We spray tomato and cucumber houses for growers and build our own field machines. Today two people drag a hose through every aisle, in heat and mist. We need a driverless greenhouse spraying vehicle that carries its own liquid feed, sprays the plants on both sides, and backs out the way it went in, because the aisles are closed at the far end. An operator at the open end starts and stops it by radio. Nobody is in the aisle while it sprays.

A DN15 steel pipe, 21.3 mm outside, lies on the concrete floor along the middle of each aisle and may guide the vehicle. It is often wet and slimy. The vehicle must stop by itself before it runs off either end of the pipe. Young plants need spray low down, tall ones at two heights at once, and each side must switch separately. The feed is acid and salty, and it settles if left still. Without power, one person must be able to push the vehicle out.

Our trade is steel and sheet-metal fabrication. We need 20 vehicles a year. Two fitters build each one, and no piece can have its own steel mould or press tool.

| Need | Target or limit |
|---|---|
| Liquid carried | 90 kg |
| Spray | 5 bar, at least 5 l/min in all |
| Spray height | adjustable over at least 1.0 to 1.4 m |
| Spray reach | 0.7 m to each side of the aisle's middle |
| Speed | 0.7 m/s, both ways |
| Floor | 3 % slope along the aisle, level across |
| Size in the row | at most 700 wide, 1,400 long, 1,850 mm high |
| Empty mass | at most 140 kg |
| Supply | 24 V, at most 600 W, 2 h of spraying per charge |
| Filling height | at most 1.0 m |

## Design

**What the aisle asks for**

At the mass limit the full vehicle weighs 230 kg. I take 4 % rolling resistance and add the 3 % slope: 230 × 9.81 × 0.07 = 158 N of pull. For a slimy pipe I take a friction of 0.10. I also allow bumps of three times the weight, 300 N from someone leaning on the cabinet, and 50 N where plants catch a nozzle.

**1. One front wheel steers and pulls on the pipe**

- Driving the rear tyres would grip concrete well. But at 45° of steering their paths have radii of about 340 and 810 mm, so they would need a differential or two motors.
- A flat front wheel carrying 700 N would pull only 70 N on a slimy pipe.
- I choose a grooved front wheel with 20° flanks. They wedge on the pipe and multiply grip by 1/sin 20° = 2.9, giving 205 N on the level. The slope takes about 60 N off the wheel and leaves 187 N. Flanks of 30° would give 140 N at best, which is too little.

The root radius of 9 mm keeps the pipe on the flanks. Two 260 mm pneumatic wheels carry the rear, about 80 kg each against a rating of 150 kg.

**2. The batteries make the grip**

Two 15 kg batteries stand 577 mm ahead of the rear axle on a 595 mm wheelbase. They put 285 N on the guide wheel. Behind the axle they would leave it too light to climb. The tank's middle is only 45 mm ahead of the axle, so emptying it changes the wheel load by just 67 N.

**3. Motor behind the wheel, not beside it**

A gear motor on the wheel's own axis would reach about 350 mm to one side, into the crop. Laid across behind the wheel, it stays inside the 305 mm half-width. A chain joins them.

- Reduction: 18 × 21/13 = 29.1.
- Torque: 400 W at 3,000 rpm is 1.27 N m; × 29.1 × 0.8 = 29.6 N m. The pipe touches at 93 mm radius, so this is 318 N against 158 N needed.
- Speed: 103 rpm, or 1.0 m/s.
- Peak: 56 N m at the driver's 40 A. The chain then pulls 56/0.0426 = 1.3 kN, 53 mm outside the right bearing. The 20 mm C45 shaft bends at about 89 MPa.

Slots in the right cheek tension the chain.

**4. A swivel that needs no motor**

The wheel trails its swivel axis by 40 mm and follows the pipe. Two taper roller bearings take the load, and a pin in a slot limits the turn to 45° each way. Peak pull in reverse gives 606 N × 0.234 m + 700 N × 0.04 m = 170 N m at the 20 mm stem, or 217 MPa; on a threefold bump it is 226 N m, or 288 MPa. A sharp shoulder raises that locally, so the stem is 42CrMo4. Mild steel, at 235 MPa, would yield there. The model has no fillet at the shoulder yet: its radius, the steel's temper and fatigue have to be worked out before release.

**5. Backing out without folding up**

In reverse the rear axle leads, and nothing there steers. Two rollers 24 mm apart straddle the pipe 52 mm behind the axle. They hang on a post that floats in a sleeve, and an acetal shoe on the pipe sets their height however far the tyres sag. A pin parks the guide 40 mm up for travel off the pipe.

**6. Stopping while still on the pipe**

Inductive sensors run 150 mm ahead of the wheel and 95 mm behind the rollers. The worst stop is in reverse, downhill on slime. Braking then takes weight off the guide wheel and leaves about 140 N of grip: (140 + 90 − 68)/230 = 0.70 m/s². From 0.3 m/s that takes 64 mm, plus 30 mm for 0.1 s of reaction: 94 mm of the 95 mm, so almost no margin. From 0.7 m/s it would take over 400 mm. The controller therefore learns the row's length and creeps at 0.2 m/s from 1.5 m before each end: 0.2²/(2 × 0.70) = 29 mm, plus 20 mm of reaction, is 49 mm.

A spring brake holds the motor when power fails. Its latching hand release lets the vehicle be pushed, and opens the stop circuit.

**7. A low tank on a tube frame**

A tank above the electrics would break the filling limit. Behind them, on a shelf 460 mm up, its filler rim is at 888 mm. The frame is 30 × 30 × 2 S235 tube. The busiest shelf bar carries about 350 N over 470 mm: 20.6 N m, or 11 MPa, and 33 MPa on a bump. Two rubber-footed legs catch the vehicle when it tips back 13°.

Two more legs stand at the front corners, 285 mm to each side. Their feet are 10 mm off the floor, or 19 mm with the guide wheel on the pipe. Without them a 300 N lean on the cabinet's top edge, 708 mm up, would topple the empty vehicle: 212 N m against 111 × 9.81 × 0.091 = 99 N m. With a foot down, after leaning about 3.5°, it resists with 111 × 9.81 × 0.235 = 256 N m. If one leg took all 300 N sideways, its 20 × 2 tube would bend at about 165 MPa. At full steering lock the motor's cable glands pass the left leg with about 38 mm to spare.

**8. Four nozzles that move**

Fixed nozzles at eight heights and sides would need 12 l/min. Four sliding ones need 6 l/min. A 10 l/min pump leaves 4 l/min to return and stir the tank. Each nozzle has its own valve and tilts 45° either way.

The sliders clamp on two galvanised 20 mm posts. A 50 N snag at the top gives about 53 MPa at the socket. Fittings in the spray line are stainless 316 because of the feed; the bought pump, strainer and regulator are polypropylene.

**9. Electrics above the wet**

Controller, fuse block and pump relay sit in an IP65 box 550 mm above the floor. The sealed motor driver stands above it in the air of two fans. A radio receiver on the hood takes the operator's commands. Three stop buttons, the key and the brake-release switch are in series with the contactor's coil.

**Making twenty a year**

- Frame, posts and rails: sawn stock, drilled in jigs; all but the mast posts are welded.
- Fork, brackets and flanges: laser-cut plate, so holes locate the pieces.
- Cabinet, hood and lid: laser-cut, folded aluminium with open corner reliefs; the cabinet's floor is steel.
- Stem, housing, shaft and axles: turned from bar.
- Guide wheel: sand-cast iron, because cutting the hub and web recesses from solid would turn about 850 cm³ into chips. It needs a pattern but no steel mould, with 2° of draft and 4 mm radii. Groove and bore are turned in one chucking.
- Bought: gear motor, chain, bearings, road wheels, tank, pump, valves, nozzles, fans and electrical units.

**Hoses and cables**

- Suction, return and pressure hoses arch over the left side.
- The lower nozzle hoses are coiled so that they pay out as the sliders rise.
- The motor's two cables hang in a loop that lets the fork swing.

**Assembly and service**

1. Weld and paint the frame, fork, cabinet frame and hood rim.
2. Fit road wheels, rear guide and swivel housing.
3. Build the fork on the bench, lift it in, and set the bearings with the stem nut.
4. Fit the pump, then the floor pan and cabinet, then the batteries.
5. Set the tank; clamp the lid with four turnbuckles.
6. Fit posts, sliders, hoses and cables. Test with water.
7. Put on the hood. Two knobs free it. With its plugs, the battery cables and the battery clamp undone, the batteries lift out.

**Check against the brief**

- Liquid 90 kg: met; the tub holds 100 l.
- 5 bar, 5 l/min: met on ratings, 6 l/min.
- Spray height: met, about 0.90 to 1.60 m. For young plants the lowest nozzle, tilted 45° down, aims at about 0.26 m at 0.7 m out; whether the spray gets there is to be tested.
- Spray reach 0.7 m: to be tested.
- Two heights, sides switched separately: met.
- Feed kept from settling: 4 l/min flows back into the tank while it sprays; to be tested.
- Backing out along the pipe: to be tested.
- Speed: met, 1.0 m/s forward and 0.8 m/s back.
- Slope: to be tested; 187 N of grip for 158 N rests on an estimated friction and wheel load.
- Size in the row: met as drawn, 616 × 1,262 × 1,645 mm; the scanners must fit in the 138 mm of length left.
- Empty mass: met as drawn, on an estimate of 111 to 126 kg; 14 kg are left for the scanners, the sealed box and any larger battery.
- 24 V, 600 W: met, about 475 W on the slope, 250 W of it for the motor. A start at the driver's 40 A would exceed it, so the controller caps the motor at 13 A: 312 W, plus about 225 W for all else, is 537 W, which leaves room for the scanners asked for below, and 318 × 13/21 = 197 N of pull remains. The sums for shaft and stem stay at 40 A, in case the cap fails.
- Two hours: about 740 of 1,200 Wh on the level with a full tank; to be tested. A steady 600 W would need the full label capacity, which lead batteries do not give in two hours. They give roughly 70 %, or 840 Wh, and less with age, so the maker's two-hour figure must be checked and a larger battery chosen if it falls short.
- Filling height: met, 888 mm.
- Stopping on the pipe: about 49 mm of 95 mm in the worst case, creeping at 0.2 m/s; to be tested. The driven wheel counts the way and can slip on slime: how much slip the 1.5 m covers has to be worked out, or a rear wheel must count instead.
- Pushing by hand: to be tested.
- Radio start and stop: receiver fitted; its range is to be tested.
- Two fitters, no own mould or press tool: no piece needs such a tool; hours and lifts for two are to be tried on the first vehicle.

**Trade-offs I accept, and what stays open**

- When empty, it tips sideways onto a front leg at an estimated 13°. It is for level aisles and must not be shoved at the nose. The front legs hold it against a 300 N lean on the cabinet, but the same push on the hood's top edge, 874 mm up, gives 262 N m and would still topple it when empty. That is open: the front feet must move outward or lower before release, still clear of the motor's swing.
- There is no bumper. It stops on motor current or a stalled wheel, so the aisle must stay empty. A person-detecting scanner at each end must open the stop circuit from farther off than the vehicle needs to stop. This need is missed: the scanner's type, place and reach have to be worked out, and whether mist and leaves trip it has to be tested.
- At full steering lock the motor swings out 362 mm to the left.
- The pipe's ends must be tapered to lead the groove on. The pipe is the grower's, who has yet to agree.
- For the last part of a lower slider's travel, the upper hose's turn must be lifted over the post.
- The fans draw damp air past the contactor and main fuse, which have only rubber boots. Both need a sealed box with cable glands. This need is missed too: the box's heat and its room, with the left battery's way out kept free, have to be worked out. The model below has neither the scanners nor this box, and both must be in before release.

design.py (build123d, millimetres) builds the pieces and their assembly, and ends with product, the parts list, where each made piece names the folder of its shop programs. Its other words: bodies: what moves as one, the first standing still; joins: how the copies of a body hold; joints: a tree, each at 0 in the pose drawn; flexible: thin and springy; stops: copies that meet at the end of a range; couples: gears, screws, belts and cables; rolls: how it runs on the floor; cables: drawn only; order: each copy with the way it comes from, and how far; show: about six seconds of the product at work; set: formed after fitting; along: threaded on before the wire is fixed; carries: the load of its use; yearly: how many are made in a year; spec: the ratings, loads, sizes and flows of such a product; drives: what moves each axis; tools: tool points with their payload; unit: two parts of one bought reducer or screw. Part 1 of 5:

FILE: design.py
"""Greenhouse spraying vehicle: a battery tricycle whose driven, grooved front wheel follows a floor pipe. It travels along -y."""

import math

from build123d import *


# Stock
THIN, SHEET, THICK, PLATE, HEAVY = 1.52, 1.9, 3.04, 6.35, 9.53
TUBE = (30, 2, 3)  # square tube: side, wall, corner radius
SLEEVE = (25, 2, 3)
POST = (20, 2, 3)
BAR = TUBE[0]
ANGLE, ANGLE_WALL = 30, 3
M4_CLEAR, M5_CLEAR, M6_CLEAR, M8_CLEAR, M10_CLEAR = 4.5, 5.5, 6.6, 9, 11
M5_LOOSE, M6_LOOSE = 6, 8  # where welded or folded pieces meet
RIVET_HOLE, VENT_HOLE, GLAND_HOLE = 3.3, 3, 16.2  # 3.2 blind rivets, closed tubes, M16 glands
RIVET_NUT_HOLE, RIVET_NUT_HEAD, CLINCH_HOLE = {4: 6, 6: 9}, {4: 1, 6: 1.5}, {5: 6.4, 6: 8.8}  # by thread
WASHER_T, WASHER_SQUEEZE = 2, 0.4  # rubber sealing washers
G14, G12, G34 = 13.157, 20.955, 26.441  # ISO 228 pipe threads
G14_PITCH, G12_PITCH, G14_CORE = 1.337, 1.814, 11.8

# Chassis
HALF, CABINET_DEPTH, SLANT = 305, 295, 17.5
NOSE = HALF - CABINET_DEPTH * math.tan(math.radians(SLANT))
SLANT_LENGTH = CABINET_DEPTH / math.cos(math.radians(SLANT))
NOSE_MITRE, WAIST_MITRE, REAR_MITRE = (90 - SLANT) / 2, SLANT / 2, SLANT + 2
BASE_Z, BASE_END, CROSS_Y = 275, 810, 300
DECK_Z = BASE_Z + BAR
BOLT_IN, NOSE_BOLTS, SLANT_BOLTS = 17, (-140, 140), (-80, 80)  # cabinet bolts
CRUSH_SLEEVE, SLEEVE_HOLE = (12, 2.5), 12.2
HEAD_RAIL_X, HEAD_PLATE_END = 95, 205
SHELF_HALF, SHELF_Z, SHELF_END = 265, 430, 1095
SHELF_TOP, SHELF_X = SHELF_Z + BAR, SHELF_HALF - BAR / 2
SHELF_BARS, PEG, PEG_X = (395, 598, 802, 1005), (12, 15), 205  # a peg at each corner of the tank
CAGE_TOP = 820
CAGE_DRAIN = 8  # above a post's foot: lets out what enters by its open holes
LEG_X, LEG_Y, LEG_D, LEG_WALL, LEG_BOTTOM = 135, SHELF_BARS[-1], 20, 2, 66  # the feet land when it has tipped back 13 degrees
FRONT_LEG, FRONT_LEG_BOTTOM, LEG_PLATE, LEG_PLATE_AT = (285, 16), 16, (140, 40), (230, 20)  # these feet catch it when someone leans on the cabinet
SENSOR_SEAT_Z, SENSOR_HOLE, LUG_W, LUG_ROOT = 66, 18.5, 36, 14
SENSOR_FACES = (24, 33)  # above the floor; on the pipe both stand 11 to 12 above it

# Rear guide: two rollers straddle the DN15 pipe and keep the axle over it in reverse. They hang on a post that floats in its sleeve,
# and a shoe rides on the pipe, so that they and the end sensor keep their height however far the tyres sag
REAR_Y, REAR_SLEEVE_L, REAR_POST_L, REAR_LIFT, REAR_PARK, PARK_HOLE = BASE_END + SLEEVE[0] / 2, 190, 300, 50, 40, 6.2
SHOE, SHOE_Z, SHOE_AHEAD, SHOE_RAMP, SHOE_SCREWS, SHOE_SINK = (30, 70, 8), 22, 10, 60, [(-8, -22), (8, -22)], 11
FOOT, FOOT_AHEAD, FOOT_Z = (74, 60), 12, SHOE_Z + SHOE[2]
ROLLER_D, ROLLER_W, ROLLER_STUD, ROLLER_SPACER = 26, 12, (10, 23), (18, 10.2, 12)  # KR26
ROLLERS_AT, END_LUG_REACH = [(25, -25), (-25, -25)], 60  # 24 between the rollers, round the pipe's 21.3
REAR_SLEEVE_Z = SENSOR_SEAT_Z + PLATE + REAR_LIFT
PARK_PIN_Z = REAR_SLEEVE_Z + REAR_SLEEVE_L + 5  # the pin's shoulder rests on the sleeve

# Road wheels
TRACK, AXLE_Y, TYRE_D, TYRE_W = 470, 745, 260, 85
WHEEL_HUB, AXLE_D, FORK_GAP, AXLE_THREAD = 75, 19.96, 106, 24
SPACER = (26, 21, (FORK_GAP - WHEEL_HUB) / 2)
INNER_RAIL_X = (TRACK - FORK_GAP - PLATE) / 2

# Guide unit: driven through a chain; it follows a pipe that belongs to the greenhouse
GUIDE_Y, GUIDE_D, GUIDE_W, GUIDE_HUB_D, GUIDE_HUB_OUT = 150, 200, 30, 50, 20
GROOVE_MOUTH, GROOVE_FLANK, GROOVE_ROOT = 25, 20, 9  # DN15 pipe, 21.3 across, wedges between the flanks for 2.9 times the grip
GROOVE_APEX = GUIDE_D / 2 - GROOVE_MOUTH / 2 / math.tan(math.radians(GROOVE_FLANK))
GUIDE_RIM_IN, GUIDE_BOSS, GUIDE_RECESS, GUIDE_DRAFT, GUIDE_HOLES = 156, 58, 8, 2, (5, 30, 107)  # web: count, size and circle of its holes
GUIDE_Z = GUIDE_D / 2
BORE, SHAFT_D, SHAFT_ENDS = 20, 19.98, (-102, 104)
KEY, KEY_SEAT, KEY_TOP = 6, 3.5, 12.8  # DIN 6885 on a 20 shaft
WHEEL_KEY, SPROCKET_KEY = (-14, 32), (86, 22)  # middle along the shaft, length
CHEEK_IN, CHEEK_TOP, CHEEK_BOTTOM, CHEEK_HALF, DROP_OUT = 58, 214, 52, 55, 24
CHEEK_OUT, FORK_TOP, FORK_END, SKID_Z = CHEEK_IN + PLATE, CHEEK_TOP + PLATE, 412, 36
FLANGE_BOLTS, WELD_NUT_HOLE, NUT_BAR_W, NUT_BAR_RELIEF = 64, 12.5, 24, 62  # UCF204; DIN 929 M10
SENSOR_LEAD, SENSOR_LUG_REACH, ARM_W, ARM_KNEE, ARM_TOP = 150, 44, 20, 28, (-86, -56)  # the pipe sensor runs ahead of the wheel
CHAIN_PITCH, CHAIN_LINKS, MOTOR_TEETH, WHEEL_TEETH = 12.7, 50, 13, 21  # ISO 606 08B-1
CHAIN_CENTRES, CHAIN_RISE, CHAIN_X = 208.9, 14.5, 96  # the centres suit 50 links
MOTOR_Y = GUIDE_Y + CHAIN_CENTRES * math.cos(math.radians(CHAIN_RISE))
MOTOR_Z = GUIDE_Z + CHAIN_CENTRES * math.sin(math.radians(CHAIN_RISE))
MOTOR_FRAME, MOTOR_PCD, MOTOR_PILOT, MOTOR_SHAFT, MOTOR_KEY, CHAIN_TAKE_UP = 90, 104, 40, 15, 5, 8
GEARHEAD_L, MOTOR_L, MOTOR_COVER_L = 85, 138, 60
LEVER_AT, LEVER_L, LEVER_SHAFT = (58, 0, -MOTOR_L - 16), 70, (10, 28)  # the brake's hand release, behind the motor
MOTOR_GLANDS_AT = [(-MOTOR_FRAME / 2 - 15, y) for y in (22, -22)]  # in the terminal box, one for each cable
GUARD_GAP, GUARD_POSTS = 45, [(-40, 85), (110, 27)]  # chain guard, edge-on from the front
MOTOR_RPM, MOTOR_WATTS, MOTOR_AMPS, DRIVER_AMPS, GEARHEAD_RATIO, EFFICIENCY = 3000, 400, 21, 40, 18, 0.8
REDUCTION = GEARHEAD_RATIO * WHEEL_TEETH / MOTOR_TEETH

# Swivel; heights count from the top of the fork
SWIVEL_Y, SWIVEL_RANGE, STOP_R, STOP_D, STOP_SLOT = 110, 45, 68, 16, 20
STEM_FLANGE_D, STEM_FLANGE, STEM_PCD, STEM_PILOT = 70, 10, 54, 6
SEAL_D, STEM_SHOULDER, STEM_SEAT_END, STEM_END = 30, 21, 78.5, 106
JOURNAL_D = 19.985  # g6 in the 30204 cones: the lock nut takes up their play, and the fork drops out without a press
STEM_THREAD, STEM_RELIEF = 16, (13, 4)
CUP_D, TAPER_W = 46.98, 15.25  # N7 round the 30204 cups
HOUSING_D, HOUSING_WAIST, HOUSING_FLANGE_D, HOUSING_FLANGE, HOUSING_PCD = 60, 42, 100, 10, 82
HOUSING_BOTTOM, HOUSING_TOP, LOWER_CUP, UPPER_CUP = 12, 82, STEM_SHOULDER + TAPER_W, 64.5
SEAL_BORE, SEAL_SEAT = 52, STEM_SHOULDER - 1
HOUSING_SEAT = BASE_Z - PLATE - FORK_TOP
CAP_D, CAP_BORE, CAP_INSIDE, CAP_GRIP, CAP_H, CAP_ROOF = 66, 60.2, 54, 8, 38, 3
RING_D, RING_CORD, RING_GROOVE, RING_Z = 57, 2, 2.7, HOUSING_TOP - CAP_GRIP / 2  # ISO 3601 O-ring under the cap, squeezed 20%

# Cabinet
FLOOR_Z, CABINET_TOP = DECK_Z + SHEET, 708
MID_Z, POST_LEG, RIVET_IN, PANEL_IN = (FLOOR_Z + CABINET_TOP) / 2, 28, 21, 9
RAIL_RIVET_Z = (FLOOR_Z + RIVET_IN, CABINET_TOP - RIVET_IN)
FRONT_RIVETS, CORNER_RIVETS = (RIVET_IN - NOSE, 0, NOSE - RIVET_IN), (-118, 118)
BACK_SCREW_IN, BACK_SCREWS = 19, (-150, 0, 150)
VENT_D, VENT_Z, VENT_RISE, FRONT_VENT_PITCH, CORNER_VENT_PITCH = 8, 345, 20, 20.5, 20
TONGUE_AT, TONGUE, TONGUE_SLIT, TONGUE_LEAN, TONGUE_HOLE = (77, 505), (48, 120), 1.5, 9, 3
OPENING_X, OPENING_Z, UPPER_VENT_Z = (-114, 72), (416, 567), 580
SERVICE_SPACERS = [(x, z) for x in (-100, 80) for z in (VENT_Z + 3 * VENT_RISE, UPPER_VENT_Z)]
SERVICE_DEPTH, KEY_SWITCH_AT, CHARGE_SOCKET_AT, FRONT_STOP_AT = 20, (-20, 535), (-75, 455), (40, 535)  # behind the left opening

# Hood
RIM_TOP, HOOD_TOP, HOOD_HALF, HOOD_SLOPE, HOOD_DEPTH = CABINET_TOP + ANGLE, 874, 176, 8, 306
SHOULDER_LEAN, SHOULDER_FRONT_IN, SHOULDER_ROOF_IN = 15, 152, 135
SHOULDER_RADII = (4, 4, 30)  # skirt, front, roof; the soft front edge is a fold
RIM_SCREW_Z, SKIRT_SCREWS, SKIRT_FRONT_X = CABINET_TOP + 15, (-125, 0, 125), 197
RIM_GAP, PIN_HOLE, PIN_HOLE_IN = 2, 14.5, BOLT_IN + 2  # room for the hood to tilt and slip 4 forward as its pull lifts it off the pins
HOOD_SCREW_X, FACE_SCREW_Z, ROOF_SCREWS, KNOB_AT = 164, (757, 848), (65, 135, 205), 280
FAN_X, FAN_Z, FAN_SCREWS, FAN_CUT_OUT, GUARD_WIRE = (-84, 48), 803, 105, 116, 1.8
ROCKER_AT, ROCKER_CUT_OUT = (133, 768), (11, 28)
RECEIVER_AT, BUZZER_AT, UNIT_SCREWS = (2, 100), (74, 125), (-15, 15)
PULL_D, PULL_L, PULL_FLAT, PULL_SCREWS, PULL_THREAD = 25, 250, 11, (-90, 90), 12

# Electrics
BATTERY, BATTERY_X, BATTERY_Y, BATTERY_RODS = (165, 197, 170), 118, 168, (163, 233)
BATTERY_TRAY, TRAY_TABS, BATTERY_CLAMP = (171, 203, 22), (140, 80), (240, 100, 18)  # the tray takes a battery that is 2 over its size
BATTERY_TOP = FLOOR_Z + SHEET + BATTERY[2]
BOX, BOX_LID, BOX_WALL, BOX_Z = (300, 150, 44), 10, 2.5, 625  # the batteries lift out in front of the box
BOX_POSTS, BOX_SEAT, BOX_PLATE, BOX_PLATE_SCREWS = (286, 136), 9, (272, 120), (260, 90)
GLAND_PITCH, GLAND_COUNT, GLAND_HEIGHT = 34, 8, 24
GLANDS = [(k - (GLAND_COUNT - 1) / 2) * GLAND_PITCH for k in range(GLAND_COUNT)]
BOARD, BOARD_T, BOARD_AT, BOARD_SCREWS, BOARD_LIFT = (150, 100), 1.6, (45, 10), (140, 90), 8
BOARD_PLUGS = {"relay": (-60, 2), "supply": (-49, 2), "motor": (-33, 6), "pipe": (-16, 3), "end": (-3, 3), "lid": (15, 7), "driver": (34, 4), "hood": (51, 5)}  # x, pins
BOARD_PLUG_Y = -41
FUSE_BLOCK_AT, RELAY_AT, MAIN_FUSE_AT, CONTACTOR_AT, DRIVER_AT = (-98, 5), (-52, 25), (-205, -45), (-205, 35), (-18, 175)
DRIVER_SCREWS, TERMINALS_AT = (130, 70), (140, 150)
FUSE_STUDS, FUSE_H, CONTACTOR_STUDS, CONTACTOR_H, BOOT_SPOUT = (-24, 24), 26, (-15, 15), 50, (16, 6)
WALL_GLANDS, ROOF_GLANDS = [(17, 385), (-17, 385)], [(-130, 790), (-165, 790)]  # in the bulkhead
FLOOR_GLANDS, FLOOR_GROMMET, GROMMET_HOLE, SENSOR_CABLE_HOLE = [(-226, 222), (-226, 258)], (0, 52), 25, 10
RAIL_BOX_Y, LID_BOX_AT, LUG_PITCH, STOP_BUTTON_Z = 392, (-140, 860), 112, 670

# Tank and plumbing; the fittings on the lid and the pump under the shelf
TANK_Y, TANK_H, TANK_TOP, TANK_BOTTOM, TANK_RIM, TANK_WALL, TANK_R = 700, 400, (460, 670), (420, 620), (500, 710), 4, 40
GASKET_T, GASKET_W, GASKET_SQUEEZE = 6, 10, 2  # 200 N on each turnbuckle
LID, LID_Z = (540, 724, 28), SHELF_TOP + TANK_H + GASKET_T - GASKET_SQUEEZE + SHEET
HATCH, HATCH_Y, FILLER_D = (500, 200, 35), 452, 120
NECK_FLANGE, NECK_THREAD, NECK_H, NECK_LEDGE, NECK_STUDS = (180, 4), 140, 20, 4, (166, 6)  # the screw cap under the hatch
TANK_RIBS, UNION_HOLE = range(-270, 271, 45), 27
UNION_Z = LID_Z + WASHER_T - WASHER_SQUEEZE
TURNBUCKLE_Y, HOOK_R, EYE_TOP = (535, 915), 7.2, 32
STUD_X = SHELF_X + HOOK_R
SUCTION_AT, RETURN_AT, FLOAT_AT, DRAIN_AT, DIP_TUBE = (-38, 873), (-38, 923), (150, 820), (-150, 940), (20, 2, 378)
MANIFOLD, MANIFOLD_AT, GALLERY_Y = (170, 40, 30), (-14, 971), 3
VALVE_PORTS, TOP_PORTS, MANIFOLD_SCREWS, PORT_DEPTH = (-60, -20, 20, 60), (-40, 40), [(-70, -13), (70, -13)], 12
PUMP_Y, PUMP_FACE, PORT_Z, PUMP_PORTS, PUMP_PLATE_Z = 685, -54, 350, 70, 279
PUMP_FEET = [(x, y) for x in (40, 130) for y in (-55, 55)]
STRAINER_L, PRESSURE_PORT, MOUNT_H, VALVE_NECK, VALVE_L = 70, 44, 15, 13.5, 37.5
VALVE_UNION_L, PUMP_UNION_L, OUTLET_L, PUMP_PLATE_W, BOWL_NOTCH = 24, 30, 24, 150, 90

# Mast; its sockets and the sliders' clamps
MAST_X, MAST_TOP, STUB_L, SOCKET_L, SOCKET_PAD, SOCKET_FLOOR = 55, 1630, 50, 60, (16, 36), 32
SLEEVE_PLAY = (SLEEVE[0] - 2 * SLEEVE[1] - POST[0]) / 2 - 0.04  # taken up by the clamp screws
SOCKET_Y, SOCKET_Z = SHELF_END + STUB_L + SLEEVE[0] / 2, (SHELF_TOP - BAR / 2, CAGE_TOP - BAR / 2)
MAST_Y, MAST_BOTTOM = SOCKET_Y - SLEEVE_PLAY, SOCKET_Z[0] - SOCKET_L / 2
SLIDER_L, SLIDER_W, SLIDER_SCREWS, PIVOT_Z, CLAMP_Z, CAP_DEPTH, CAP_PIN = 85, 56, (44, 36), 12, -32, 12, 4
LOWER_Z, UPPER_Z = 980, MAST_TOP - CAP_DEPTH - SLIDER_L / 2
LOWER_TILT, UPPER_TILT, TILT_RANGE = -30, 40, 45
NOZZLE_BODY, WATERWAY_Z, TILT_PIN_Z, TILT_PIN, LANCE_L, DRIP_STOP_AT = (32, 22, 45), 13, -13, 6, 70, 24
TILT_PIN_HOLE = 5.97  # reamed, tight on the m6 pin
STAGGER, NOZZLE_SPACER = 20, (20, 32)  # the right nozzles stand further back, so that level hoses pass each other

UP = (Align.CENTER, Align.CENTER, Align.MIN)
DOWN = (Align.CENTER, Align.CENTER, Align.MAX)
X, Y, Z = Vector(1, 0, 0), Vector(0, 1, 0), Vector(0, 0, 1)


def facing(origin, z_dir, x_dir=None):
    return Plane(origin=origin, x_dir=x_dir, z_dir=z_dir).location


def edge(start, end):
    """The middle of a frame's outer edge in plan: x along it, y inward, z up."""
    start, end = Vector(start), Vector(end)
    return facing((start + end) / 2, Z, end - start)


def grid(size):
    return [(x * size[0] / 2, y * size[1] / 2) for x in (-1, 1) for y in (-1, 1)]


def circle(diameter, count=4, start=45):
    return [tuple(Vector(diameter / 2, 0).rotate(Axis.Z, start + k * 360 / count))[:2] for k in range(count)]


FRONT = edge((-NOSE, 0), (NOSE, 0))
RIGHT = edge((NOSE, 0), (HALF, CABINET_DEPTH))
LEFT = edge((-HALF, CABINET_DEPTH), (-NOSE, 0))
BACK = edge((HALF, CABINET_DEPTH), (-HALF, CABINET_DEPTH))
UPRIGHT = Rot(90, 0, 0)  # on an edge: x along it, y up, z outward
ROOF = Pos(0, -2 * THIN, HOOD_TOP) * Rot(HOOD_SLOPE, 0, 0)  # the hood's top face, from its front edge


# Sawn sections


def mitred(length, mitres, width):
    """Plan of a bar: full length on its outer edge, y = 0."""
    start, end = (width * math.tan(math.radians(m)) for m in mitres)
    with BuildSketch() as plan:
        Polygon((-length / 2, 0), (length / 2, 0), (length / 2 - end, width), (start - length / 2, width), align=None)
    return plan.sketch


def square_tube(length, mitres=(0, 0), section=TUBE, down=(), top=(), across=(), vent=None):
    """Along x. Holes: down (x, y, d) and across (x, d) pass both walls, top (x, d) one; the vent lies underneath."""
    side, wall, radius = section
    with BuildPart() as tube:
        with BuildSketch(Plane.YZ):
            with Locations((side / 2, side / 2)):
                RectangleRounded(side, side, radius)
                RectangleRounded(side - 2 * wall, side - 2 * wall, radius - wall, mode=Mode.SUBTRACT)
        extrude(amount=length / 2, both=True)
        if any(mitres):
            extrude(mitred(length, mitres, side), amount=side, mode=Mode.INTERSECT)
        for x, y, d in down:
            with Locations((x, y, side)):
                Hole(d / 2, side)
        for x, d in top:
            with Locations((x, side / 2, side)):
                Hole(d / 2, side / 2)
        for x, d in across:
            with Locations(facing((x, 0, side / 2), -Y)):
                Hole(d / 2, side)
        if vent is not None:
            with Locations((vent, side / 2, 0)):
                Hole(VENT_HOLE / 2, side / 2)
    return tube.part


def angle_bar(length, mitres, flat=(), upright=()):
    """Along x, legs toward +y and +z. Holes: flat (x, y, d) in the lying leg, upright (x, z, d) in the standing one."""
    with BuildPart() as bar:
        with BuildSketch(Plane.YZ):
            Rectangle(ANGLE, ANGLE_WALL, align=Align.MIN)
            Rectangle(ANGLE_WALL, ANGLE, align=Align.MIN)
        extrude(amount=length / 2, both=True)
        extrude(mitred(length, mitres, ANGLE), amount=ANGLE, mode=Mode.INTERSECT)
        for x, y, d in flat:
            with Locations((x, y, 0)):
                Hole(d / 2, ANGLE_WALL)
        for x, z, d in upright:
            with Locations(facing((x, 0, z), -Y)):
                Hole(d / 2, ANGLE_WALL)
    return bar.part


def round_tube(d, bore, length):
    with BuildPart() as tube:
        with BuildSketch():
            Circle(d / 2)
            if bore:
                Circle(bore / 2, mode=Mode.SUBTRACT)
        extrude(amount=length)
    return tube.part


# Bent sheet: a root is a bend's first line on the outer face, x along it, y onward, z outward


def setback(angle, t, r):
    return (r + t) * math.tan(math.radians(angle / 2))


def beyond(root, angle, t, r):
    """The outer face of the flange that follows a bend."""
    return Plane(root * Pos(0, 0, -r - t) * Rot(-angle, 0, 0) * Pos(0, 0, r + t))


def bend(root, start, end, angle, t, r):
    with BuildPart() as arc:
        with BuildSketch(Plane.XZ):
            Polygon((start, r), (end, r), (end, r + t), (start, r + t), align=None)
        revolve(axis=-Axis.X, revolution_arc=angle)
    return root * Pos(0, 0, -r - t) * arc.part


def flange(root, width, leg, angle, t, r=None):
    """A bend, of one thickness' radius unless r is given, with its flange; leg counts from the sharp outer corner."""
    r = r or t
    with BuildPart() as part:
        add(bend(root, -width / 2, width / 2, angle, t, r))
        with BuildSketch(beyond(root, angle, t, r)):
            Rectangle(width, leg - setback(angle, t, r), align=(Align.CENTER, Align.MIN))
        extrude(amount=-t)
    return part.part


def tray(size, t, tabs=None):
    """Outer face on z = 0, four flanges down, with relieved corners; tabs: the flanges' widths, if they are shorter."""
    length, width, height = size[0] - 4 * t, size[1] - 4 * t, size[2]
    with BuildPart() as part:
        with BuildSketch() as floor:
            Rectangle(length, width)
            chamfer(floor.vertices(), t / 2)
        extrude(amount=-t)
        for turn, along, out in zip((0, 90, 180, 270), 2 * (tabs or (length - t, width - t)), 2 * (width, length)):
            add(flange(Rot(0, 0, turn) * Pos(0, out / 2), along, height, 90, t))
    return part.part


def pierced(*groups):
    """Round holes: (diameter, places), ..."""
    with BuildSketch() as holes:
        for d, places in groups:
            with Locations(*places):
                Circle(d / 2)
    return holes.sketch


def stop_slot(radius, heading, swing, pin, width):
    """An arc slot whose ends stop a pin at swing to either side."""
    half = swing - math.degrees(2 * math.asin((width - pin) / 4 / radius))
    with BuildSketch() as slot:
        SlotArc(Edge.make_circle(radius, start_angle=heading - half, end_angle=heading + half), width)
    return slot.sketch


# Chassis: MIG welded


def make_nose_bar():
    return square_tube(2 * NOSE, (NOSE_MITRE, NOSE_MITRE), down=[(x, BOLT_IN, SLEEVE_HOLE) for x in NOSE_BOLTS], across=[(0, SENSOR_CABLE_HOLE)])


def make_slant_bar():
    return square_tube(SLANT_LENGTH, (NOSE_MITRE, WAIST_MITRE), down=[(x, BOLT_IN, SLEEVE_HOLE) for x in SLANT_BOLTS])


def make_crush_sleeve():
    """Welded in and dressed flush."""
    d, wall = CRUSH_SLEEVE
    return round_tube(d, d - 2 * wall, BAR)


def make_side_rail():
    box = RAIL_BOX_Y - (CABINET_DEPTH + BASE_END) / 2
    return square_tube(BASE_END - CABINET_DEPTH, (WAIST_MITRE, 45), down=[(box + k * LUG_PITCH / 2, 20, RIVET_NUT_HOLE[4]) for k in (-1, 1)])


def make_tail_bar():
    return square_tube(2 * HALF, (45, 45))


def make_cross_bar():
    return square_tube(2 * (HALF - BAR), vent=0)


def make_inner_rail():
    return square_tube(BASE_END - CROSS_Y - 2 * BAR, vent=0)


def make_head_rail():
    return square_tube(CROSS_Y - BAR, vent=100)


def make_shelf_post():
    return square_tube(SHELF_Z - DECK_Z, vent=-50)


def make_shelf_rail():
    middle = (CROSS_Y + SHELF_END) / 2
    return square_tube(SHELF_END - CROSS_Y, (45, 45), down=[(y - middle, BAR / 2, RIVET_NUT_HOLE[6]) for y in TURNBUCKLE_Y])


def make_shelf_end():
    return square_tube(2 * SHELF_HALF, (45, 45))


def make_shelf_bar():
    return square_tube(2 * (SHELF_HALF - BAR), vent=0)


def make_tank_peg():
    return round_tube(PEG[0], 0, PEG[1])


def make_cage_post():
    length, button = CAGE_TOP - SHELF_TOP, STOP_BUTTON_Z - (SHELF_TOP + CAGE_TOP) / 2
    return square_tube(length, (0, 45), down=[(button + k * LUG_PITCH / 2, BAR / 2, RIVET_NUT_HOLE[4]) for k in (-1, 1)], vent=CAGE_DRAIN - length / 2)


def make_mast_stub():
    return square_tube(STUB_L, section=SLEEVE, vent=0)


def make_mast_socket():
    return square_tube(SOCKET_L, section=SLEEVE, top=[(0, M6_LOOSE)])


def make_socket_pad():
    with BuildPart() as pad:
        with BuildSketch():
            RectangleRounded(*SOCKET_PAD, 2)
            Circle(3, mode=Mode.SUBTRACT)  # M6
        extrude(amount=PLATE)
    return pad.part


def make_socket_floor():
    with BuildPart() as floor:
        with BuildSketch():
            RectangleRounded(SOCKET_FLOOR, SOCKET_FLOOR, 5)
            Circle(5, mode=Mode.SUBTRACT)  # drain
        extrude(amount=-THICK)
    return floor.part


def make_tip_leg():
    return round_tube(LEG_D, LEG_D - 2 * LEG_WALL, SHELF_Z - LEG_BOTTOM)


def make_leg_plate():
    """Lies under a front corner of the frame and carries a front leg."""
    with BuildPart() as plate:
        with BuildSketch():
            RectangleRounded(*LEG_PLATE, 6)
        extrude(amount=-HEAVY)
    return plate.part


def make_front_leg():
    return round_tube(LEG_D, LEG_D - 2 * LEG_WALL, BASE_Z - HEAVY - FRONT_LEG_BOTTOM)


def make_wheel_leg():
    height = BASE_Z - TYRE_D / 2
    with BuildPart() as leg:
        with BuildSketch() as outline:
            Polygon((-20, -20), (20, -20), (55, height), (-55, height), align=None)
            fillet(outline.vertices().group_by(Axis.Y)[0], 16)
            Circle(10.5 / 2, mode=Mode.SUBTRACT)
        extrude(amount=PLATE / 2, both=True)
    return leg.part


def make_head_plate():
    with BuildPart() as plate:
        with BuildSketch():
            with Locations((0, BAR - 10 - SWIVEL_Y)):
                RectangleRounded(2 * HEAD_RAIL_X + 10, HEAD_PLATE_END - BAR + 10, 6, align=(Align.CENTER, Align.MIN))
            add(pierced((HOUSING_D + 0.5, [(0, 0)]), (M8_CLEAR, circle(HOUSING_PCD))), mode=Mode.SUBTRACT)
            add(stop_slot(STOP_R, 90, SWIVEL_RANGE, STOP_D, STOP_SLOT), mode=Mode.SUBTRACT)
        extrude(amount=-PLATE)
    return plate.part


def make_pump_plate():
    """The notch leaves room for a hand round the strainer's bowl."""
    with BuildPart() as plate:
        with BuildSketch():
            Rectangle(2 * INNER_RAIL_X - BAR, PUMP_PLATE_W)
            add(pierced((M6_CLEAR, PUMP_FEET)), mode=Mode.SUBTRACT)
            with Locations((PUMP_FACE - STRAINER_L / 2, -PUMP_PLATE_W / 2)):
                RectangleRounded(BOWL_NOTCH, PUMP_PLATE_W + 10, 25, mode=Mode.SUBTRACT)
        extrude(amount=THICK)
    return plate.part


def make_guide_sleeve():
    return square_tube(REAR_SLEEVE_L, section=SLEEVE)


def make_wheel_axle():
    with BuildPart() as axle:
        Cylinder(AXLE_D / 2, FORK_GAP)
        chamfer(axle.edges().filter_by(GeomType.CIRCLE), 1)
        for way in (Z, -Z):
            with Locations(facing(way * FORK_GAP / 2, way)):
                Hole(5, AXLE_THREAD)  # M10
    return axle.part


def make_wheel_spacer():
    return round_tube(*SPACER)


# Rear guide: TIG welded. Foot and shoe are drawn about the post


def make_guide_post():
    """With the pin in the lower hole the guide is parked above the pipe."""
    pin = PARK_PIN_Z - FOOT_Z - PLATE - REAR_POST_L / 2
    return square_tube(REAR_POST_L, section=POST, across=[(pin, PARK_HOLE), (pin - REAR_PARK, PARK_HOLE)])


def make_guide_foot():
    with BuildPart() as foot:
        with BuildSketch():
            with Locations((0, -FOOT_AHEAD)):
                RectangleRounded(*FOOT, 8)
            add(pierced((ROLLER_STUD[0], ROLLERS_AT), (4, SHOE_SCREWS), (8, [(0, 0)])), mode=Mode.SUBTRACT)  # M10 x 1, M4, the post's vent
        extrude(amount=PLATE)
    return foot.part


def make_guide_shoe():
    """Its sliding face lies on z = 0, with a ramp at each end."""
    width, length, thick = SHOE
    ramp = thick * math.tan(math.radians(SHOE_RAMP))
    with BuildPart() as shoe:
        with BuildSketch(Plane.YZ):
            with Locations((-SHOE_AHEAD, 0)):
                Polygon((ramp - length / 2, 0), (length / 2 - ramp, 0), (length / 2, thick), (-length / 2, thick), align=None)
        extrude(amount=width / 2, both=True)
        with Locations(*[facing((x, y, 0), -Z) for x, y in SHOE_SCREWS]):
            CounterSinkHole(M4_CLEAR / 2, SHOE_SINK / 2, thick, 90)
    return shoe.part


def sensor_lug(reach):
    """The sensor stands at the origin; the root lies toward +x."""
    half, root = LUG_W / 2, LUG_ROOT / 2
    with BuildPart() as lug:
        with BuildSketch() as outline:
            Polygon((-half, -half), (half, -half), (reach, -root), (reach, root), (half, half), (-half, half), align=None)
            fillet(outline.vertices().group_by(Axis.X)[0], 10)
            Circle(SENSOR_HOLE / 2, mode=Mode.SUBTRACT)
        extrude(amount=PLATE)
    return lug.part


def make_end_lug():
    return sensor_lug(END_LUG_REACH)


# Guide fork: MIG welded. The cheeks are drawn about the wheel's axle, x rearward


def make_fork_top():
    left, right, front, rear = -CHEEK_OUT - 6, CHAIN_X + 10, -48, FORK_END + 6 - SWIVEL_Y
    with BuildPart() as top:
        with BuildSketch() as outline:
            Polygon((left, front), (right, front), (right, rear), (20, rear), (left, 120), align=None)
            fillet(outline.vertices(), 8)
            add(pierced((BORE + 0.3, [(0, 0)]), (M6_CLEAR, circle(STEM_PCD)), (STOP_D + 0.2, [(0, STOP_R)])), mode=Mode.SUBTRACT)
        extrude(amount=-PLATE)
    return top.part


def bearing_cut_outs(hole):
    with BuildSketch() as cuts:
        SlotCenterPoint((0, -GUIDE_Z / 2), (0, 0), DROP_OUT)  # the shaft drops out downward
        with GridLocations(FLANGE_BOLTS, FLANGE_BOLTS, 2, 2):
            Circle(hole / 2)
    return cuts.sketch


def make_left_cheek():
    with BuildPart() as cheek:
        with BuildSketch() as outline:
            with Locations((0, CHEEK_TOP - GUIDE_Z)):
                Rectangle(2 * CHEEK_HALF, CHEEK_TOP - CHEEK_BOTTOM, align=(Align.CENTER, Align.MAX))
            fillet(outline.vertices().group_by(Axis.Y)[0], 10)
            add(bearing_cut_outs(WELD_NUT_HOLE), mode=Mode.SUBTRACT)
        extrude(amount=PLATE)
    return cheek.part


def make_right_cheek():
    top, bottom, rear = CHEEK_TOP - GUIDE_Z, CHEEK_BOTTOM - GUIDE_Z, FORK_END - GUIDE_Y
    with BuildPart() as cheek:
        with BuildSketch():
            Polygon((-CHEEK_HALF, top), (-CHEEK_HALF, SKID_Z - GUIDE_Z), (0, SKID_Z - GUIDE_Z), (0, bottom), (155, bottom), (rear, -4), (rear, top), align=None)
            add(bearing_cut_outs(M10_CLEAR), mode=Mode.SUBTRACT)
            add(pierced((5, GUARD_POSTS)), mode=Mode.SUBTRACT)  # M5
            with Locations((MOTOR_Y - GUIDE_Y, MOTOR_Z - GUIDE_Z)):  # slots to tension the chain
                SlotCenterToCenter(CHAIN_TAKE_UP, MOTOR_PILOT + 0.5, mode=Mode.SUBTRACT)
                with Locations(*circle(MOTOR_PCD)):
                    SlotCenterToCenter(CHAIN_TAKE_UP, M8_CLEAR, mode=Mode.SUBTRACT)
        extrude(amount=PLATE)
    return cheek.part


def make_chain_guard():
    """With the fork's top and the skid it covers the chain from the side and behind; the front stays open."""
    top, low, rear, heel = CHEEK_TOP - GUIDE_Z - 2, -52, FORK_END - GUIDE_Y - 4, -4
    with BuildPart() as guard:
        with BuildSketch() as outline:
            Polygon((-CHEEK_HALF, top), (-CHEEK_HALF, low), (0, low), (rear - 8, heel), (rear, heel), (rear, top), align=None)
            fillet(outline.vertices().group_by(Axis.X)[0], 10)
            add(pierced((M5_LOOSE, GUARD_POSTS)), mode=Mode.SUBTRACT)
        extrude(amount=-THIN)
        add(flange(edge((rear, top), (rear, heel)), top - heel, GUARD_GAP + THIN - 0.5, 90, THIN))
    return guard.part


def make_chain_skid():
    with BuildPart() as skid:
        with BuildSketch():
            RectangleRounded(CHAIN_X + 12 - CHEEK_IN, CHEEK_HALF - DROP_OUT / 2, 4)
        extrude(amount=-THICK)
    return skid.part


def make_nut_bar():
    """Takes two screws of the right bearing, so that nothing has to be held inside the fork. Drawn about the shaft."""
    with BuildPart() as bar:
        with BuildSketch():
            with Locations((FLANGE_BOLTS / 2, 0)):
                SlotCenterToCenter(FLANGE_BOLTS, NUT_BAR_W, rotation=90)
            add(pierced((NUT_BAR_RELIEF, [(0, 0)]), (10, grid((FLANGE_BOLTS, FLANGE_BOLTS))[2:])), mode=Mode.SUBTRACT)  # M10
        extrude(amount=HEAVY)
    return bar.part


def make_sensor_arm():
    """Stands edge-on in front of the wheel."""
    top, bottom = CHEEK_TOP - GUIDE_Z, SENSOR_SEAT_Z + PLATE - GUIDE_Z
    rear = SENSOR_LUG_REACH - SENSOR_LEAD - 3
    with BuildPart() as arm:
        with BuildSketch() as outline:
            Polygon((rear - ARM_W, bottom), (rear, bottom), (rear, ARM_KNEE), (ARM_TOP[1], top), (ARM_TOP[0], top), (rear - ARM_W, ARM_KNEE + 5), align=None)
            fillet(outline.vertices().filter_by_position(Axis.Y, 0, top - 1), 40)
        extrude(amount=PLATE / 2, both=True)
    return arm.part


def make_sensor_lug():
    return sensor_lug(SENSOR_LUG_REACH)


def make_stop_pin():
    return round_tube(STOP_D, 0, BASE_Z + 7 - CHEEK_TOP)


def make_swivel_stem():
    relief_d, relief_w = STEM_RELIEF
    with BuildPart() as stem:
        with BuildSketch(Plane.XZ) as section:
            Polygon((0, -STEM_PILOT), (SHAFT_D / 2, -STEM_PILOT), (SHAFT_D / 2, 0), (STEM_FLANGE_D / 2, 0), (STEM_FLANGE_D / 2, STEM_FLANGE),
                    (SEAL_D / 2, STEM_FLANGE),
                    (SEAL_D / 2, STEM_SHOULDER), (JOURNAL_D / 2, STEM_SHOULDER), (JOURNAL_D / 2, STEM_SEAT_END), (relief_d / 2, STEM_SEAT_END),
                    (relief_d / 2, STEM_SEAT_END + relief_w),
                    (STEM_THREAD / 2, STEM_SEAT_END + relief_w), (STEM_THREAD / 2, STEM_END), (0, STEM_END), align=None)
            lead_ins = [(SHAFT_D / 2, -STEM_PILOT), (SEAL_D / 2, STEM_SHOULDER), (JOURNAL_D / 2, STEM_SEAT_END), (STEM_THREAD / 2, STEM_END)]
            chamfer([section.vertices().sort_by_distance(p)[0] for p in lead_ins], 1)
        revolve(axis=Axis.Z)
        with Locations(*circle(STEM_PCD)):
            Hole(3)  # M6
    return stem.part


def make_swivel_housing():
    under = HOUSING_SEAT - HOUSING_FLANGE
    with BuildPart() as housing:
        with BuildSketch(Plane.XZ) as section:
            Polygon((SEAL_BORE / 2, HOUSING_BOTTOM), (HOUSING_D / 2, HOUSING_BOTTOM), (HOUSING_D / 2, under), (HOUSING_FLANGE_D / 2, under),
                    (HOUSING_FLANGE_D / 2, HOUSING_SEAT),
                    (HOUSING_D / 2, HOUSING_SEAT), (HOUSING_D / 2, HOUSING_TOP), (CUP_D / 2, HOUSING_TOP), (CUP_D / 2, UPPER_CUP),
                    (HOUSING_WAIST / 2, UPPER_CUP),
                    (HOUSING_WAIST / 2, LOWER_CUP), (CUP_D / 2, LOWER_CUP), (CUP_D / 2, SEAL_SEAT), (SEAL_BORE / 2, SEAL_SEAT), align=None)
            ends = section.vertices().group_by(Axis.Y)
            chamfer([*ends[0], *ends[-1], ends[1].sort_by(Axis.X)[0]], 1)
            with Locations((RING_D / 2, RING_Z)):
                Rectangle(RING_CORD, RING_GROOVE, align=(Align.MIN, Align.CENTER), mode=Mode.SUBTRACT)
        revolve(axis=Axis.Z)
        with Locations(*circle(HOUSING_PCD)):
            Hole(4)  # M8
    return housing.part


def make_swivel_cap():
    with BuildPart() as cap:
        Cylinder(CAP_D / 2, CAP_H, align=UP)
        chamfer(cap.edges().group_by(Axis.Z)[-1], 1)
        Hole(CAP_BORE / 2, CAP_GRIP)
        chamfer(cap.edges().group_by(Axis.Z)[0].sort_by(SortBy.RADIUS)[0], 1)
        Hole(CAP_INSIDE / 2, CAP_H - CAP_ROOF)
    return cap.part


def wheel_recesses(height):
    """The section of the two cast recesses beside the web, up to a height from the middle."""
    web, inner, outer = GUIDE_W / 2 - GUIDE_RECESS, GUIDE_BOSS / 2, GUIDE_RIM_IN / 2
    lean = (height - web) * math.tan(math.radians(GUIDE_DRAFT))
    with BuildSketch() as recesses:
        Polygon((inner, web), (outer, web), (outer + lean, height), (inner - lean, height), align=None)
        fillet(recesses.vertices().group_by(Axis.Y)[0], 4)
        mirror(about=Plane.XZ)
    return recesses.sketch


def pipe_groove():
    half = (GUIDE_D - GROOVE_APEX) * math.tan(math.radians(GROOVE_FLANK))
    with BuildSketch() as groove:
        Polygon((GROOVE_APEX, 0), (GUIDE_D, -half), (GUIDE_D, half), align=None)
        fillet(groove.vertices().sort_by(Axis.X)[0], GROOVE_ROOT)
    return groove.sketch


def make_guide_wheel():
    with BuildPart() as wheel:
        with BuildSketch(Plane.XZ):
            Rectangle(GUIDE_D / 2, GUIDE_W, align=(Align.MIN, Align.CENTER))
            add(wheel_recesses(GUIDE_W), mode=Mode.SUBTRACT)
            Rectangle(GUIDE_HUB_D / 2, GUIDE_W / 2 + GUIDE_HUB_OUT, align=(Align.MIN, Align.MAX))
            add(pipe_groove(), mode=Mode.SUBTRACT)
        revolve(axis=Axis.Z)
        with PolarLocations(GUIDE_HOLES[2] / 2, GUIDE_HOLES[0]):
            Hole(GUIDE_HOLES[1] / 2)
        Hole(BORE / 2)
        chamfer(wheel.edges().filter_by(GeomType.CIRCLE).filter_by(lambda e: abs(e.radius - BORE / 2) < 0.01), 1)
        Box(KEY_TOP, KEY, GUIDE_D, align=(Align.MIN, Align.CENTER, Align.CENTER), mode=Mode.SUBTRACT)
        with Locations(facing((GUIDE_HUB_D / 2, 0, -(GUIDE_W + GUIDE_HUB_OUT) / 2), X)):
            Hole(3, GUIDE_HUB_D / 2 - KEY_TOP + 1)  # M6 set screw on the key
    return wheel.part


def make_guide_shaft():
    with BuildPart() as shaft:
        with Locations((0, 0, SHAFT_ENDS[0])):
            Cylinder(SHAFT_D / 2, SHAFT_ENDS[1] - SHAFT_ENDS[0], align=UP)
        chamfer(shaft.edges().filter_by(GeomType.CIRCLE), 1)
        with BuildSketch(Plane.YZ.offset(BORE / 2 - KEY_SEAT)):
            for middle, length in (WHEEL_KEY, SPROCKET_KEY):
                with Locations((0, middle)):
                    SlotOverall(length, KEY, rotation=90)
        extrude(amount=KEY, mode=Mode.SUBTRACT)
    return shaft.part


# Cabinet: a TIG welded frame. The panels, drawn at their true height, lie behind it; the rivets' drill is run through both


def cabinet_bolts():
    return [side * Pos(x, BOLT_IN) for side, xs in ((FRONT, NOSE_BOLTS), (RIGHT, SLANT_BOLTS), (LEFT, SLANT_BOLTS)) for x in xs]


def make_floor_pan():
    notch = SHELF_HALF - BAR - 6
    half = [(NOSE, 0), (HALF, CABINET_DEPTH), (notch, CABINET_DEPTH), (notch, CROSS_Y + BAR - 4)]
    with BuildPart() as pan:
        with BuildSketch():
            Polygon(*half, *[(-x, y) for x, y in reversed(half)], align=None)
            add(pierced((CAP_D + 3, [(0, SWIVEL_Y)]), (M6_LOOSE, [p.position for p in cabinet_bolts()]), (M6_CLEAR, [(0, y) for y in BATTERY_RODS]),
                        (GLAND_HOLE, FLOOR_GLANDS), (GROMMET_HOLE, [FLOOR_GROMMET])), mode=Mode.SUBTRACT)
        extrude(amount=SHEET)
    return pan.part


def make_battery_clamp():
    """A channel across both batteries."""
    length, width, height = BATTERY_CLAMP
    with BuildPart() as clamp:
        with BuildSketch():
            Rectangle(length, width - 4 * SHEET)
            add(pierced((M6_CLEAR, [(0, y - sum(BATTERY_RODS) / 2) for y in BATTERY_RODS])), mode=Mode.SUBTRACT)
        extrude(amount=-SHEET)
        for turn in (0, 180):
            add(flange(Rot(0, 0, turn) * Pos(0, width / 2 - 2 * SHEET), length, height, 90, SHEET))
    return clamp.part


def make_battery_tray():
    return tray(BATTERY_TRAY, SHEET, TRAY_TABS)


def make_front_rail():
    return angle_bar(2 * NOSE, (NOSE_MITRE, NOSE_MITRE), [(x, BOLT_IN, CLINCH_HOLE[6]) for x in NOSE_BOLTS], [(x, RIVET_IN, RIVET_HOLE) for x in FRONT_RIVETS])


def corner_rail(mitres):
    return angle_bar(SLANT_LENGTH, mitres, [(x, BOLT_IN, CLINCH_HOLE[6]) for x in SLANT_BOLTS], [(x, RIVET_IN, RIVET_HOLE) for x in CORNER_RIVETS])


def make_corner_rail_a():
    return corner_rail((NOSE_MITRE, REAR_MITRE))


def make_corner_rail_b():
    return corner_rail((REAR_MITRE, NOSE_MITRE))


def corner_post(angle, far_hole, far_in, far_places):
    """The sharp corner lies on the x axis; one leg runs toward -y."""
    length, root = CABINET_TOP - FLOOR_Z - 2 * ANGLE, Pos(0, -setback(angle, THICK, THICK))
    with BuildPart() as post:
        with BuildSketch():
            with Locations((0, -POST_LEG)):
                Rectangle(length, POST_LEG + root.position.Y, align=(Align.CENTER, Align.MIN))
        extrude(amount=-THICK)
        add(flange(root, length, POST_LEG, angle, THICK))
        with Locations((0, -RIVET_IN)):
            Hole(RIVET_HOLE / 2, THICK)
        with Locations(*[Rot(-angle, 0, 0) * Pos(x, far_in) for x in far_places]):
            Hole(far_hole / 2, THICK)
    return post.part


def make_front_post():
    return corner_post(90 - SLANT, RIVET_HOLE, RIVET_IN, [0])


def make_rear_post():
    return corner_post(90 + SLANT, CLINCH_HOLE[5], BACK_SCREW_IN, BACK_SCREWS)


def vent_rows(count, pitch, bottom, rows):
    """Staggered rows: count holes, then one fewer."""
    return [((k - (count - 1 - row % 2) / 2) * pitch, bottom + row * VENT_RISE) for row in range(rows) for k in range(count - row % 2)]


def panel_rivets(half, xs):
    return [(x, z) for x in xs for z in RAIL_RIVET_Z] + [(RIVET_IN - half, MID_Z), (half - RIVET_IN, MID_Z)]


def back_screws():
    return [(hand * (HALF - BACK_SCREW_IN), MID_Z + z) for hand in (-1, 1) for z in BACK_SCREWS]


def panel_blank(half, xs):
    with BuildSketch() as blank:
        with Locations((0, MID_Z)):
            RectangleRounded(2 * (half - PANEL_IN), CABINET_TOP - FLOOR_Z - 2 * PANEL_IN, 3)
        add(pierced((RIVET_HOLE, panel_rivets(half, xs))), mode=Mode.SUBTRACT)
    return blank.sketch


def make_front_panel():
    """A tongue is cut free on three sides, between two relief holes, and pressed in."""
    (x, top), (width, length) = TONGUE_AT, TONGUE
    neck, root = width - 2 * VENT_D, Pos(x, top) * Rot(0, 0, 180)
    holes = vent_rows(18, FRONT_VENT_PITCH, VENT_Z, 4) + [(x + k * (width - VENT_D) / 2, top) for k in (-1, 1)]
    with BuildPart() as panel:
        with BuildSketch():
            add(panel_blank(NOSE, FRONT_RIVETS))
            add(pierced((VENT_D, holes), (TONGUE_HOLE, [(x, top + 7)])), mode=Mode.SUBTRACT)
            with Locations(TONGUE_AT):
                Rectangle(width, length, align=(Align.CENTER, Align.MAX), mode=Mode.SUBTRACT)
        extrude(amount=-THIN)
        add(bend(root, -neck / 2, neck / 2, TONGUE_LEAN, THIN, THIN))
        with BuildSketch(beyond(root, TONGUE_LEAN, THIN, THIN)):
            Rectangle(width - 2 * TONGUE_SLIT, length - TONGUE_SLIT, align=(Align.CENTER, Align.MIN))
            add(pierced((VENT_D, [(x - a, top - b) for a, b in holes if abs(x - a) < (width - TONGUE_SLIT) / 2])), mode=Mode.SUBTRACT)
        extrude(amount=-THIN)
    return panel.part


def make_right_panel():
    with BuildPart() as panel:
        with BuildSketch():
            add(panel_blank(SLANT_LENGTH / 2, CORNER_RIVETS))
            add(pierced((VENT_D, vent_rows(12, CORNER_VENT_PITCH, VENT_Z, 4))), mode=Mode.SUBTRACT)
        extrude(amount=-THIN)
    return panel.part


def make_left_panel():
    beside = [(x, z) for x, z in vent_rows(12, CORNER_VENT_PITCH, UPPER_VENT_Z - 5 * VENT_RISE, 5) if x > OPENING_X[1] + VENT_D]
    vents = vent_rows(12, CORNER_VENT_PITCH, VENT_Z, 4) + beside + [(x, z - VENT_RISE)
        for x, z in vent_rows(12, CORNER_VENT_PITCH, UPPER_VENT_Z, 3) if z > UPPER_VENT_Z]
    with BuildPart() as panel:
        with BuildSketch():
            add(panel_blank(SLANT_LENGTH / 2, CORNER_RIVETS))
            add(pierced((VENT_D, [p for p in vents if p not in SERVICE_SPACERS]), (M4_CLEAR, SERVICE_SPACERS)), mode=Mode.SUBTRACT)
            with Locations((OPENING_X[0], OPENING_Z[0])):
                RectangleRounded(OPENING_X[1] - OPENING_X[0], OPENING_Z[1] - OPENING_Z[0], 4, align=Align.MIN, mode=Mode.SUBTRACT)
        extrude(amount=-THIN)
    return panel.part


def make_service_plate():
    """A tray that closes the left opening from behind."""
    left, right, low, high = OPENING_X[0] - 4, OPENING_X[1] + 36, OPENING_Z[0] - 22, OPENING_Z[1] + 24
    with BuildPart() as plate:
        add(Pos((left + right) / 2, (low + high) / 2, -THIN) * Rot(180, 0, 0) * tray((right - left, high - low, SERVICE_DEPTH + THIN - 0.5), THIN))
        with BuildSketch():
            add(pierced((M4_CLEAR, SERVICE_SPACERS), (22.3, [KEY_SWITCH_AT]), (16.2, [CHARGE_SOCKET_AT, FRONT_STOP_AT])))
            with Locations(KEY_SWITCH_AT):
                Rectangle(3.2, 13, align=(Align.CENTER, Align.MIN))  # IEC 60947-5-1 notch
        extrude(amount=-THIN, mode=Mode.SUBTRACT)
    return plate.part


def unit_screws(*places):
    return [(x, y + dy) for x, y in places for dy in UNIT_SCREWS]


def bulkhead_screws():
    """About the middle of the control box, seen from the front."""
    return grid(BOX_POSTS) + unit_screws(MAIN_FUSE_AT, CONTACTOR_AT, TERMINALS_AT) + [(DRIVER_AT[0] + x, DRIVER_AT[1] + y) for x, y in grid(DRIVER_SCREWS)]

def make_bulkhead():
    """Seen from behind. Its top flange lies under the hood and takes the two knobs."""
    angle, slope = 90 + HOOD_SLOPE, math.radians(HOOD_SLOPE)
    corner = HOOD_TOP + (CABINET_DEPTH + SHEET + 2 * THIN) * math.tan(slope) - 2 * THIN / math.cos(slope)
    top = corner - setback(angle, SHEET, SHEET)
    half = [(HALF, FLOOR_Z + 1), (HALF, RIM_TOP), (264, top - 24), (250, top - 6), (228, top)]
    with BuildPart() as wall:
        with BuildSketch():
            Polygon(*half, *[(-x, z) for x, z in reversed(half)], align=None)
            add(pierced((M6_CLEAR, back_screws()), (M4_CLEAR, [(-x, BOX_Z + z) for x, z in bulkhead_screws()]),
                        (GLAND_HOLE, [(-x, z) for x, z in WALL_GLANDS + ROOF_GLANDS])), mode=Mode.SUBTRACT)
        extrude(amount=-SHEET)
        add(flange(Pos(0, top), 2 * half[-1][0], 36, angle, SHEET))
        with Locations(*[(BACK * UPRIGHT * Pos(0, 0, SHEET)).inverse() * ROOF * Pos(x, KNOB_AT, -2 * THIN) for x in (-HOOD_SCREW_X, HOOD_SCREW_X)]):
            Hole(CLINCH_HOLE[6] / 2, SHEET + 1)
    return wall.part


def make_mounting_plate():
    """Carries board, fuse block and relay inside the control box."""
    with BuildPart() as plate:
        with BuildSketch():
            RectangleRounded(*BOX_PLATE, 6)
            add(pierced((M4_CLEAR, grid(BOX_PLATE_SCREWS) + unit_screws(FUSE_BLOCK_AT, RELAY_AT)), (4.2, board_screws())), mode=Mode.SUBTRACT)
        extrude(amount=THIN)
    return plate.part


def board_screws():
    return [(BOARD_AT[0] + x, BOARD_AT[1] + y) for x, y in grid(BOARD_SCREWS)]


def make_controller_board():
    with BuildPart() as board:
        with BuildSketch():
            Rectangle(*BOARD)
            add(pierced((3.2, grid(BOARD_SCREWS))), mode=Mode.SUBTRACT)
        extrude(amount=BOARD_T)
    return board.part


# Hood: a TIG welded rim, two folded shoulders and the fan plate over them


def make_front_rim():
    height = RIM_SCREW_Z - CABINET_TOP
    holes = [(x, height, M5_CLEAR) for x in (-SKIRT_FRONT_X, SKIRT_FRONT_X)] + [(x, height + 1, M5_CLEAR) for x in PULL_SCREWS]
    return angle_bar(2 * NOSE, (NOSE_MITRE, NOSE_MITRE), [(x, PIN_HOLE_IN, PIN_HOLE) for x in NOSE_BOLTS], holes)


def corner_rim(mitres, hand):
    holes = [(x + hand * RIM_GAP / 2, RIM_SCREW_Z - CABINET_TOP, M5_CLEAR) for x in SKIRT_SCREWS]
    return angle_bar(SLANT_LENGTH - RIM_GAP, mitres, upright=holes)


def make_right_rim():
    return corner_rim((NOSE_MITRE, REAR_MITRE), 1)


def make_left_rim():
    return corner_rim((REAR_MITRE, NOSE_MITRE), -1)


def meet(*planes):
    """The point that three planes share."""
    (a, p), (b, q), (c, r) = ((plane.z_dir, plane.z_dir.dot(plane.origin)) for plane in planes)
    return (b.cross(c) * p + c.cross(a) * q + a.cross(b) * r) / a.dot(b.cross(c))


def shoulder_side(side):
    return Plane(side * UPRIGHT * Pos(0, RIM_TOP + 2, THIN) * Rot(-SHOULDER_LEAN, 0, 0))


def make_right_shoulder():
    """A leaning side with three flanges: skirt, front and roof. Drawn in its place."""
    side, rear = shoulder_side(RIGHT), Plane((0, CABINET_DEPTH - 1, 0), z_dir=Y)
    faces = Plane(RIGHT * UPRIGHT * Pos(0, 0, THIN)), Plane(UPRIGHT * Pos(0, 0, THIN)), Plane(ROOF * Pos(0, 0, -THIN))
    angles, starts = [side.z_dir.get_angle(face.z_dir) for face in faces], []
    for face, angle, radius in zip(faces, angles, SHOULDER_RADII):
        onward = (face.z_dir - side.z_dir * side.z_dir.dot(face.z_dir)).normalized()
        corner = meet(side, face, Plane(side.origin, z_dir=onward.cross(side.z_dir)))
        starts.append(Plane(corner - onward * setback(angle, THIN, radius), z_dir=onward))
    corners = [meet(side, a, b) for a, b in zip([rear, *starts], [*starts, rear])]
    reliefs = [(0, 1), (1, 4), (4, 0)]  # each bend stops short of the corners that it shares
    folds = [(a + (b - a).normalized() * first, b + (a - b).normalized() * last) for a, b, (first, last) in zip(corners, corners[1:], reliefs)]
    hem, eave, inner = CABINET_TOP + 1, HOOD_TOP - 9, SHOULDER_FRONT_IN
    with BuildPart() as shoulder:
        with BuildSketch(side):
            Polygon(*[tuple(side.to_local_coords(p))[:2] for fold in folds for p in fold], align=None)
        extrude(amount=THIN, dir=-side.z_dir)
        for k, (start, fold, angle, radius) in enumerate(zip(starts, folds, angles, SHOULDER_RADII)):
            root = facing(start.origin, side.z_dir, start.z_dir.cross(side.z_dir))
            ends, face = [Plane(root).to_local_coords(p).X for p in fold], beyond(root, angle, THIN, radius)
            a, b = (face.from_local_coords((x, 0)) for x in ends)
            skirt = [(b.X, b.Y, hem), (a.X, a.Y, hem)]
            front = [(x, a.Y, z) for x, z in ((HOOD_HALF - 8, eave), (inner, eave), (inner, RIM_TOP + 2), (HOOD_HALF + 8, RIM_TOP + 2), (HOOD_HALF + 8, hem),
                (a.X, hem))]
            roof = [(SHOULDER_ROOF_IN, p.Y, p.Z) for p in (b, a)]
            add(bend(root, *sorted(ends), angle, THIN, radius))
            with BuildSketch(face):
                Polygon(*[tuple(face.to_local_coords(Vector(p)))[:2] for p in (a, b, *(skirt, front, roof)[k])], align=None)
            extrude(amount=THIN, dir=-face.z_dir)
        for d, places in ((M5_LOOSE, skirt_screws(1) + hood_screws(1)), (M8_CLEAR, [ROOF * Pos(HOOD_SCREW_X, KNOB_AT)])):
            with Locations(*places):
                Hole(d / 2, 3 * THIN)
    return shoulder.part


def make_left_shoulder():
    with BuildPart() as shoulder:
        add(make_right_shoulder())
        mirror(about=Plane.YZ, mode=Mode.REPLACE)
    return shoulder.part


def skirt_screws(hand):
    side = RIGHT if hand > 0 else LEFT
    return [side * UPRIGHT * Pos(x, RIM_SCREW_Z, THIN) for x in SKIRT_SCREWS] + [UPRIGHT * Pos(hand * SKIRT_FRONT_X, RIM_SCREW_Z, THIN)]


def hood_screws(hand):
    return [UPRIGHT * Pos(hand * HOOD_SCREW_X, z, 2 * THIN) for z in FACE_SCREW_Z] + [ROOF * Pos(hand * HOOD_SCREW_X, y) for y in ROOF_SCREWS]


def fan_screws():
    return [(fan + x, FAN_Z + z) for fan in FAN_X for x, z in grid((FAN_SCREWS, FAN_SCREWS))]


def make_fan_hood():
    """The fan plate, seen from the front at its true height, with the roof bent back from it."""
    angle, both = 90 - HOOD_SLOPE, (-HOOD_SCREW_X, HOOD_SCREW_X)
    top = HOOD_TOP - setback(angle, THIN, THIN)
    with BuildPart() as hood:
        with BuildSketch():
            with Locations((0, RIM_TOP)):
                Rectangle(2 * HOOD_HALF, top - RIM_TOP, align=(Align.CENTER, Align.MIN))
            add(pierced((FAN_CUT_OUT, [(x, FAN_Z) for x in FAN_X]), (M5_CLEAR, fan_screws()), (M5_LOOSE, [(x, z) for x in both for z in FACE_SCREW_Z])),
                mode=Mode.SUBTRACT)
            with Locations(ROCKER_AT):
                Rectangle(*ROCKER_CUT_OUT, mode=Mode.SUBTRACT)
        extrude(amount=-THIN)
        add(flange(Pos(0, top), 2 * HOOD_HALF, HOOD_DEPTH, angle, THIN))
        holes = pierced((M5_LOOSE, [(x, y) for x in both for y in ROOF_SCREWS]), (M8_CLEAR, [(x, KNOB_AT) for x in both]),
                        (M4_CLEAR, unit_screws(RECEIVER_AT, BUZZER_AT)))
        extrude(Pos(0, HOOD_TOP) * Rot(-angle, 0, 0) * holes, amount=2 * THIN, both=True, mode=Mode.SUBTRACT)
    return hood.part


def make_hood_pull():
    with BuildPart() as pull:
        Cylinder(PULL_D / 2, PULL_L, rotation=(0, 90, 0))
        with Locations((0, 0, PULL_FLAT)):
            Box(PULL_L, PULL_D, PULL_D, align=UP, mode=Mode.SUBTRACT)
            with Locations(*[(x, 0) for x in PULL_SCREWS]):
                Hole(2.5, PULL_THREAD)  # M5
    return pull.part


# Tank lid and spray gear


def about_tank(*places):
    return [(x, y - TANK_Y) for x, y in places]


def turnbuckle_places():
    return [(hand * STUD_X, y) for hand in (1, -1) for y in TURNBUCKLE_Y]
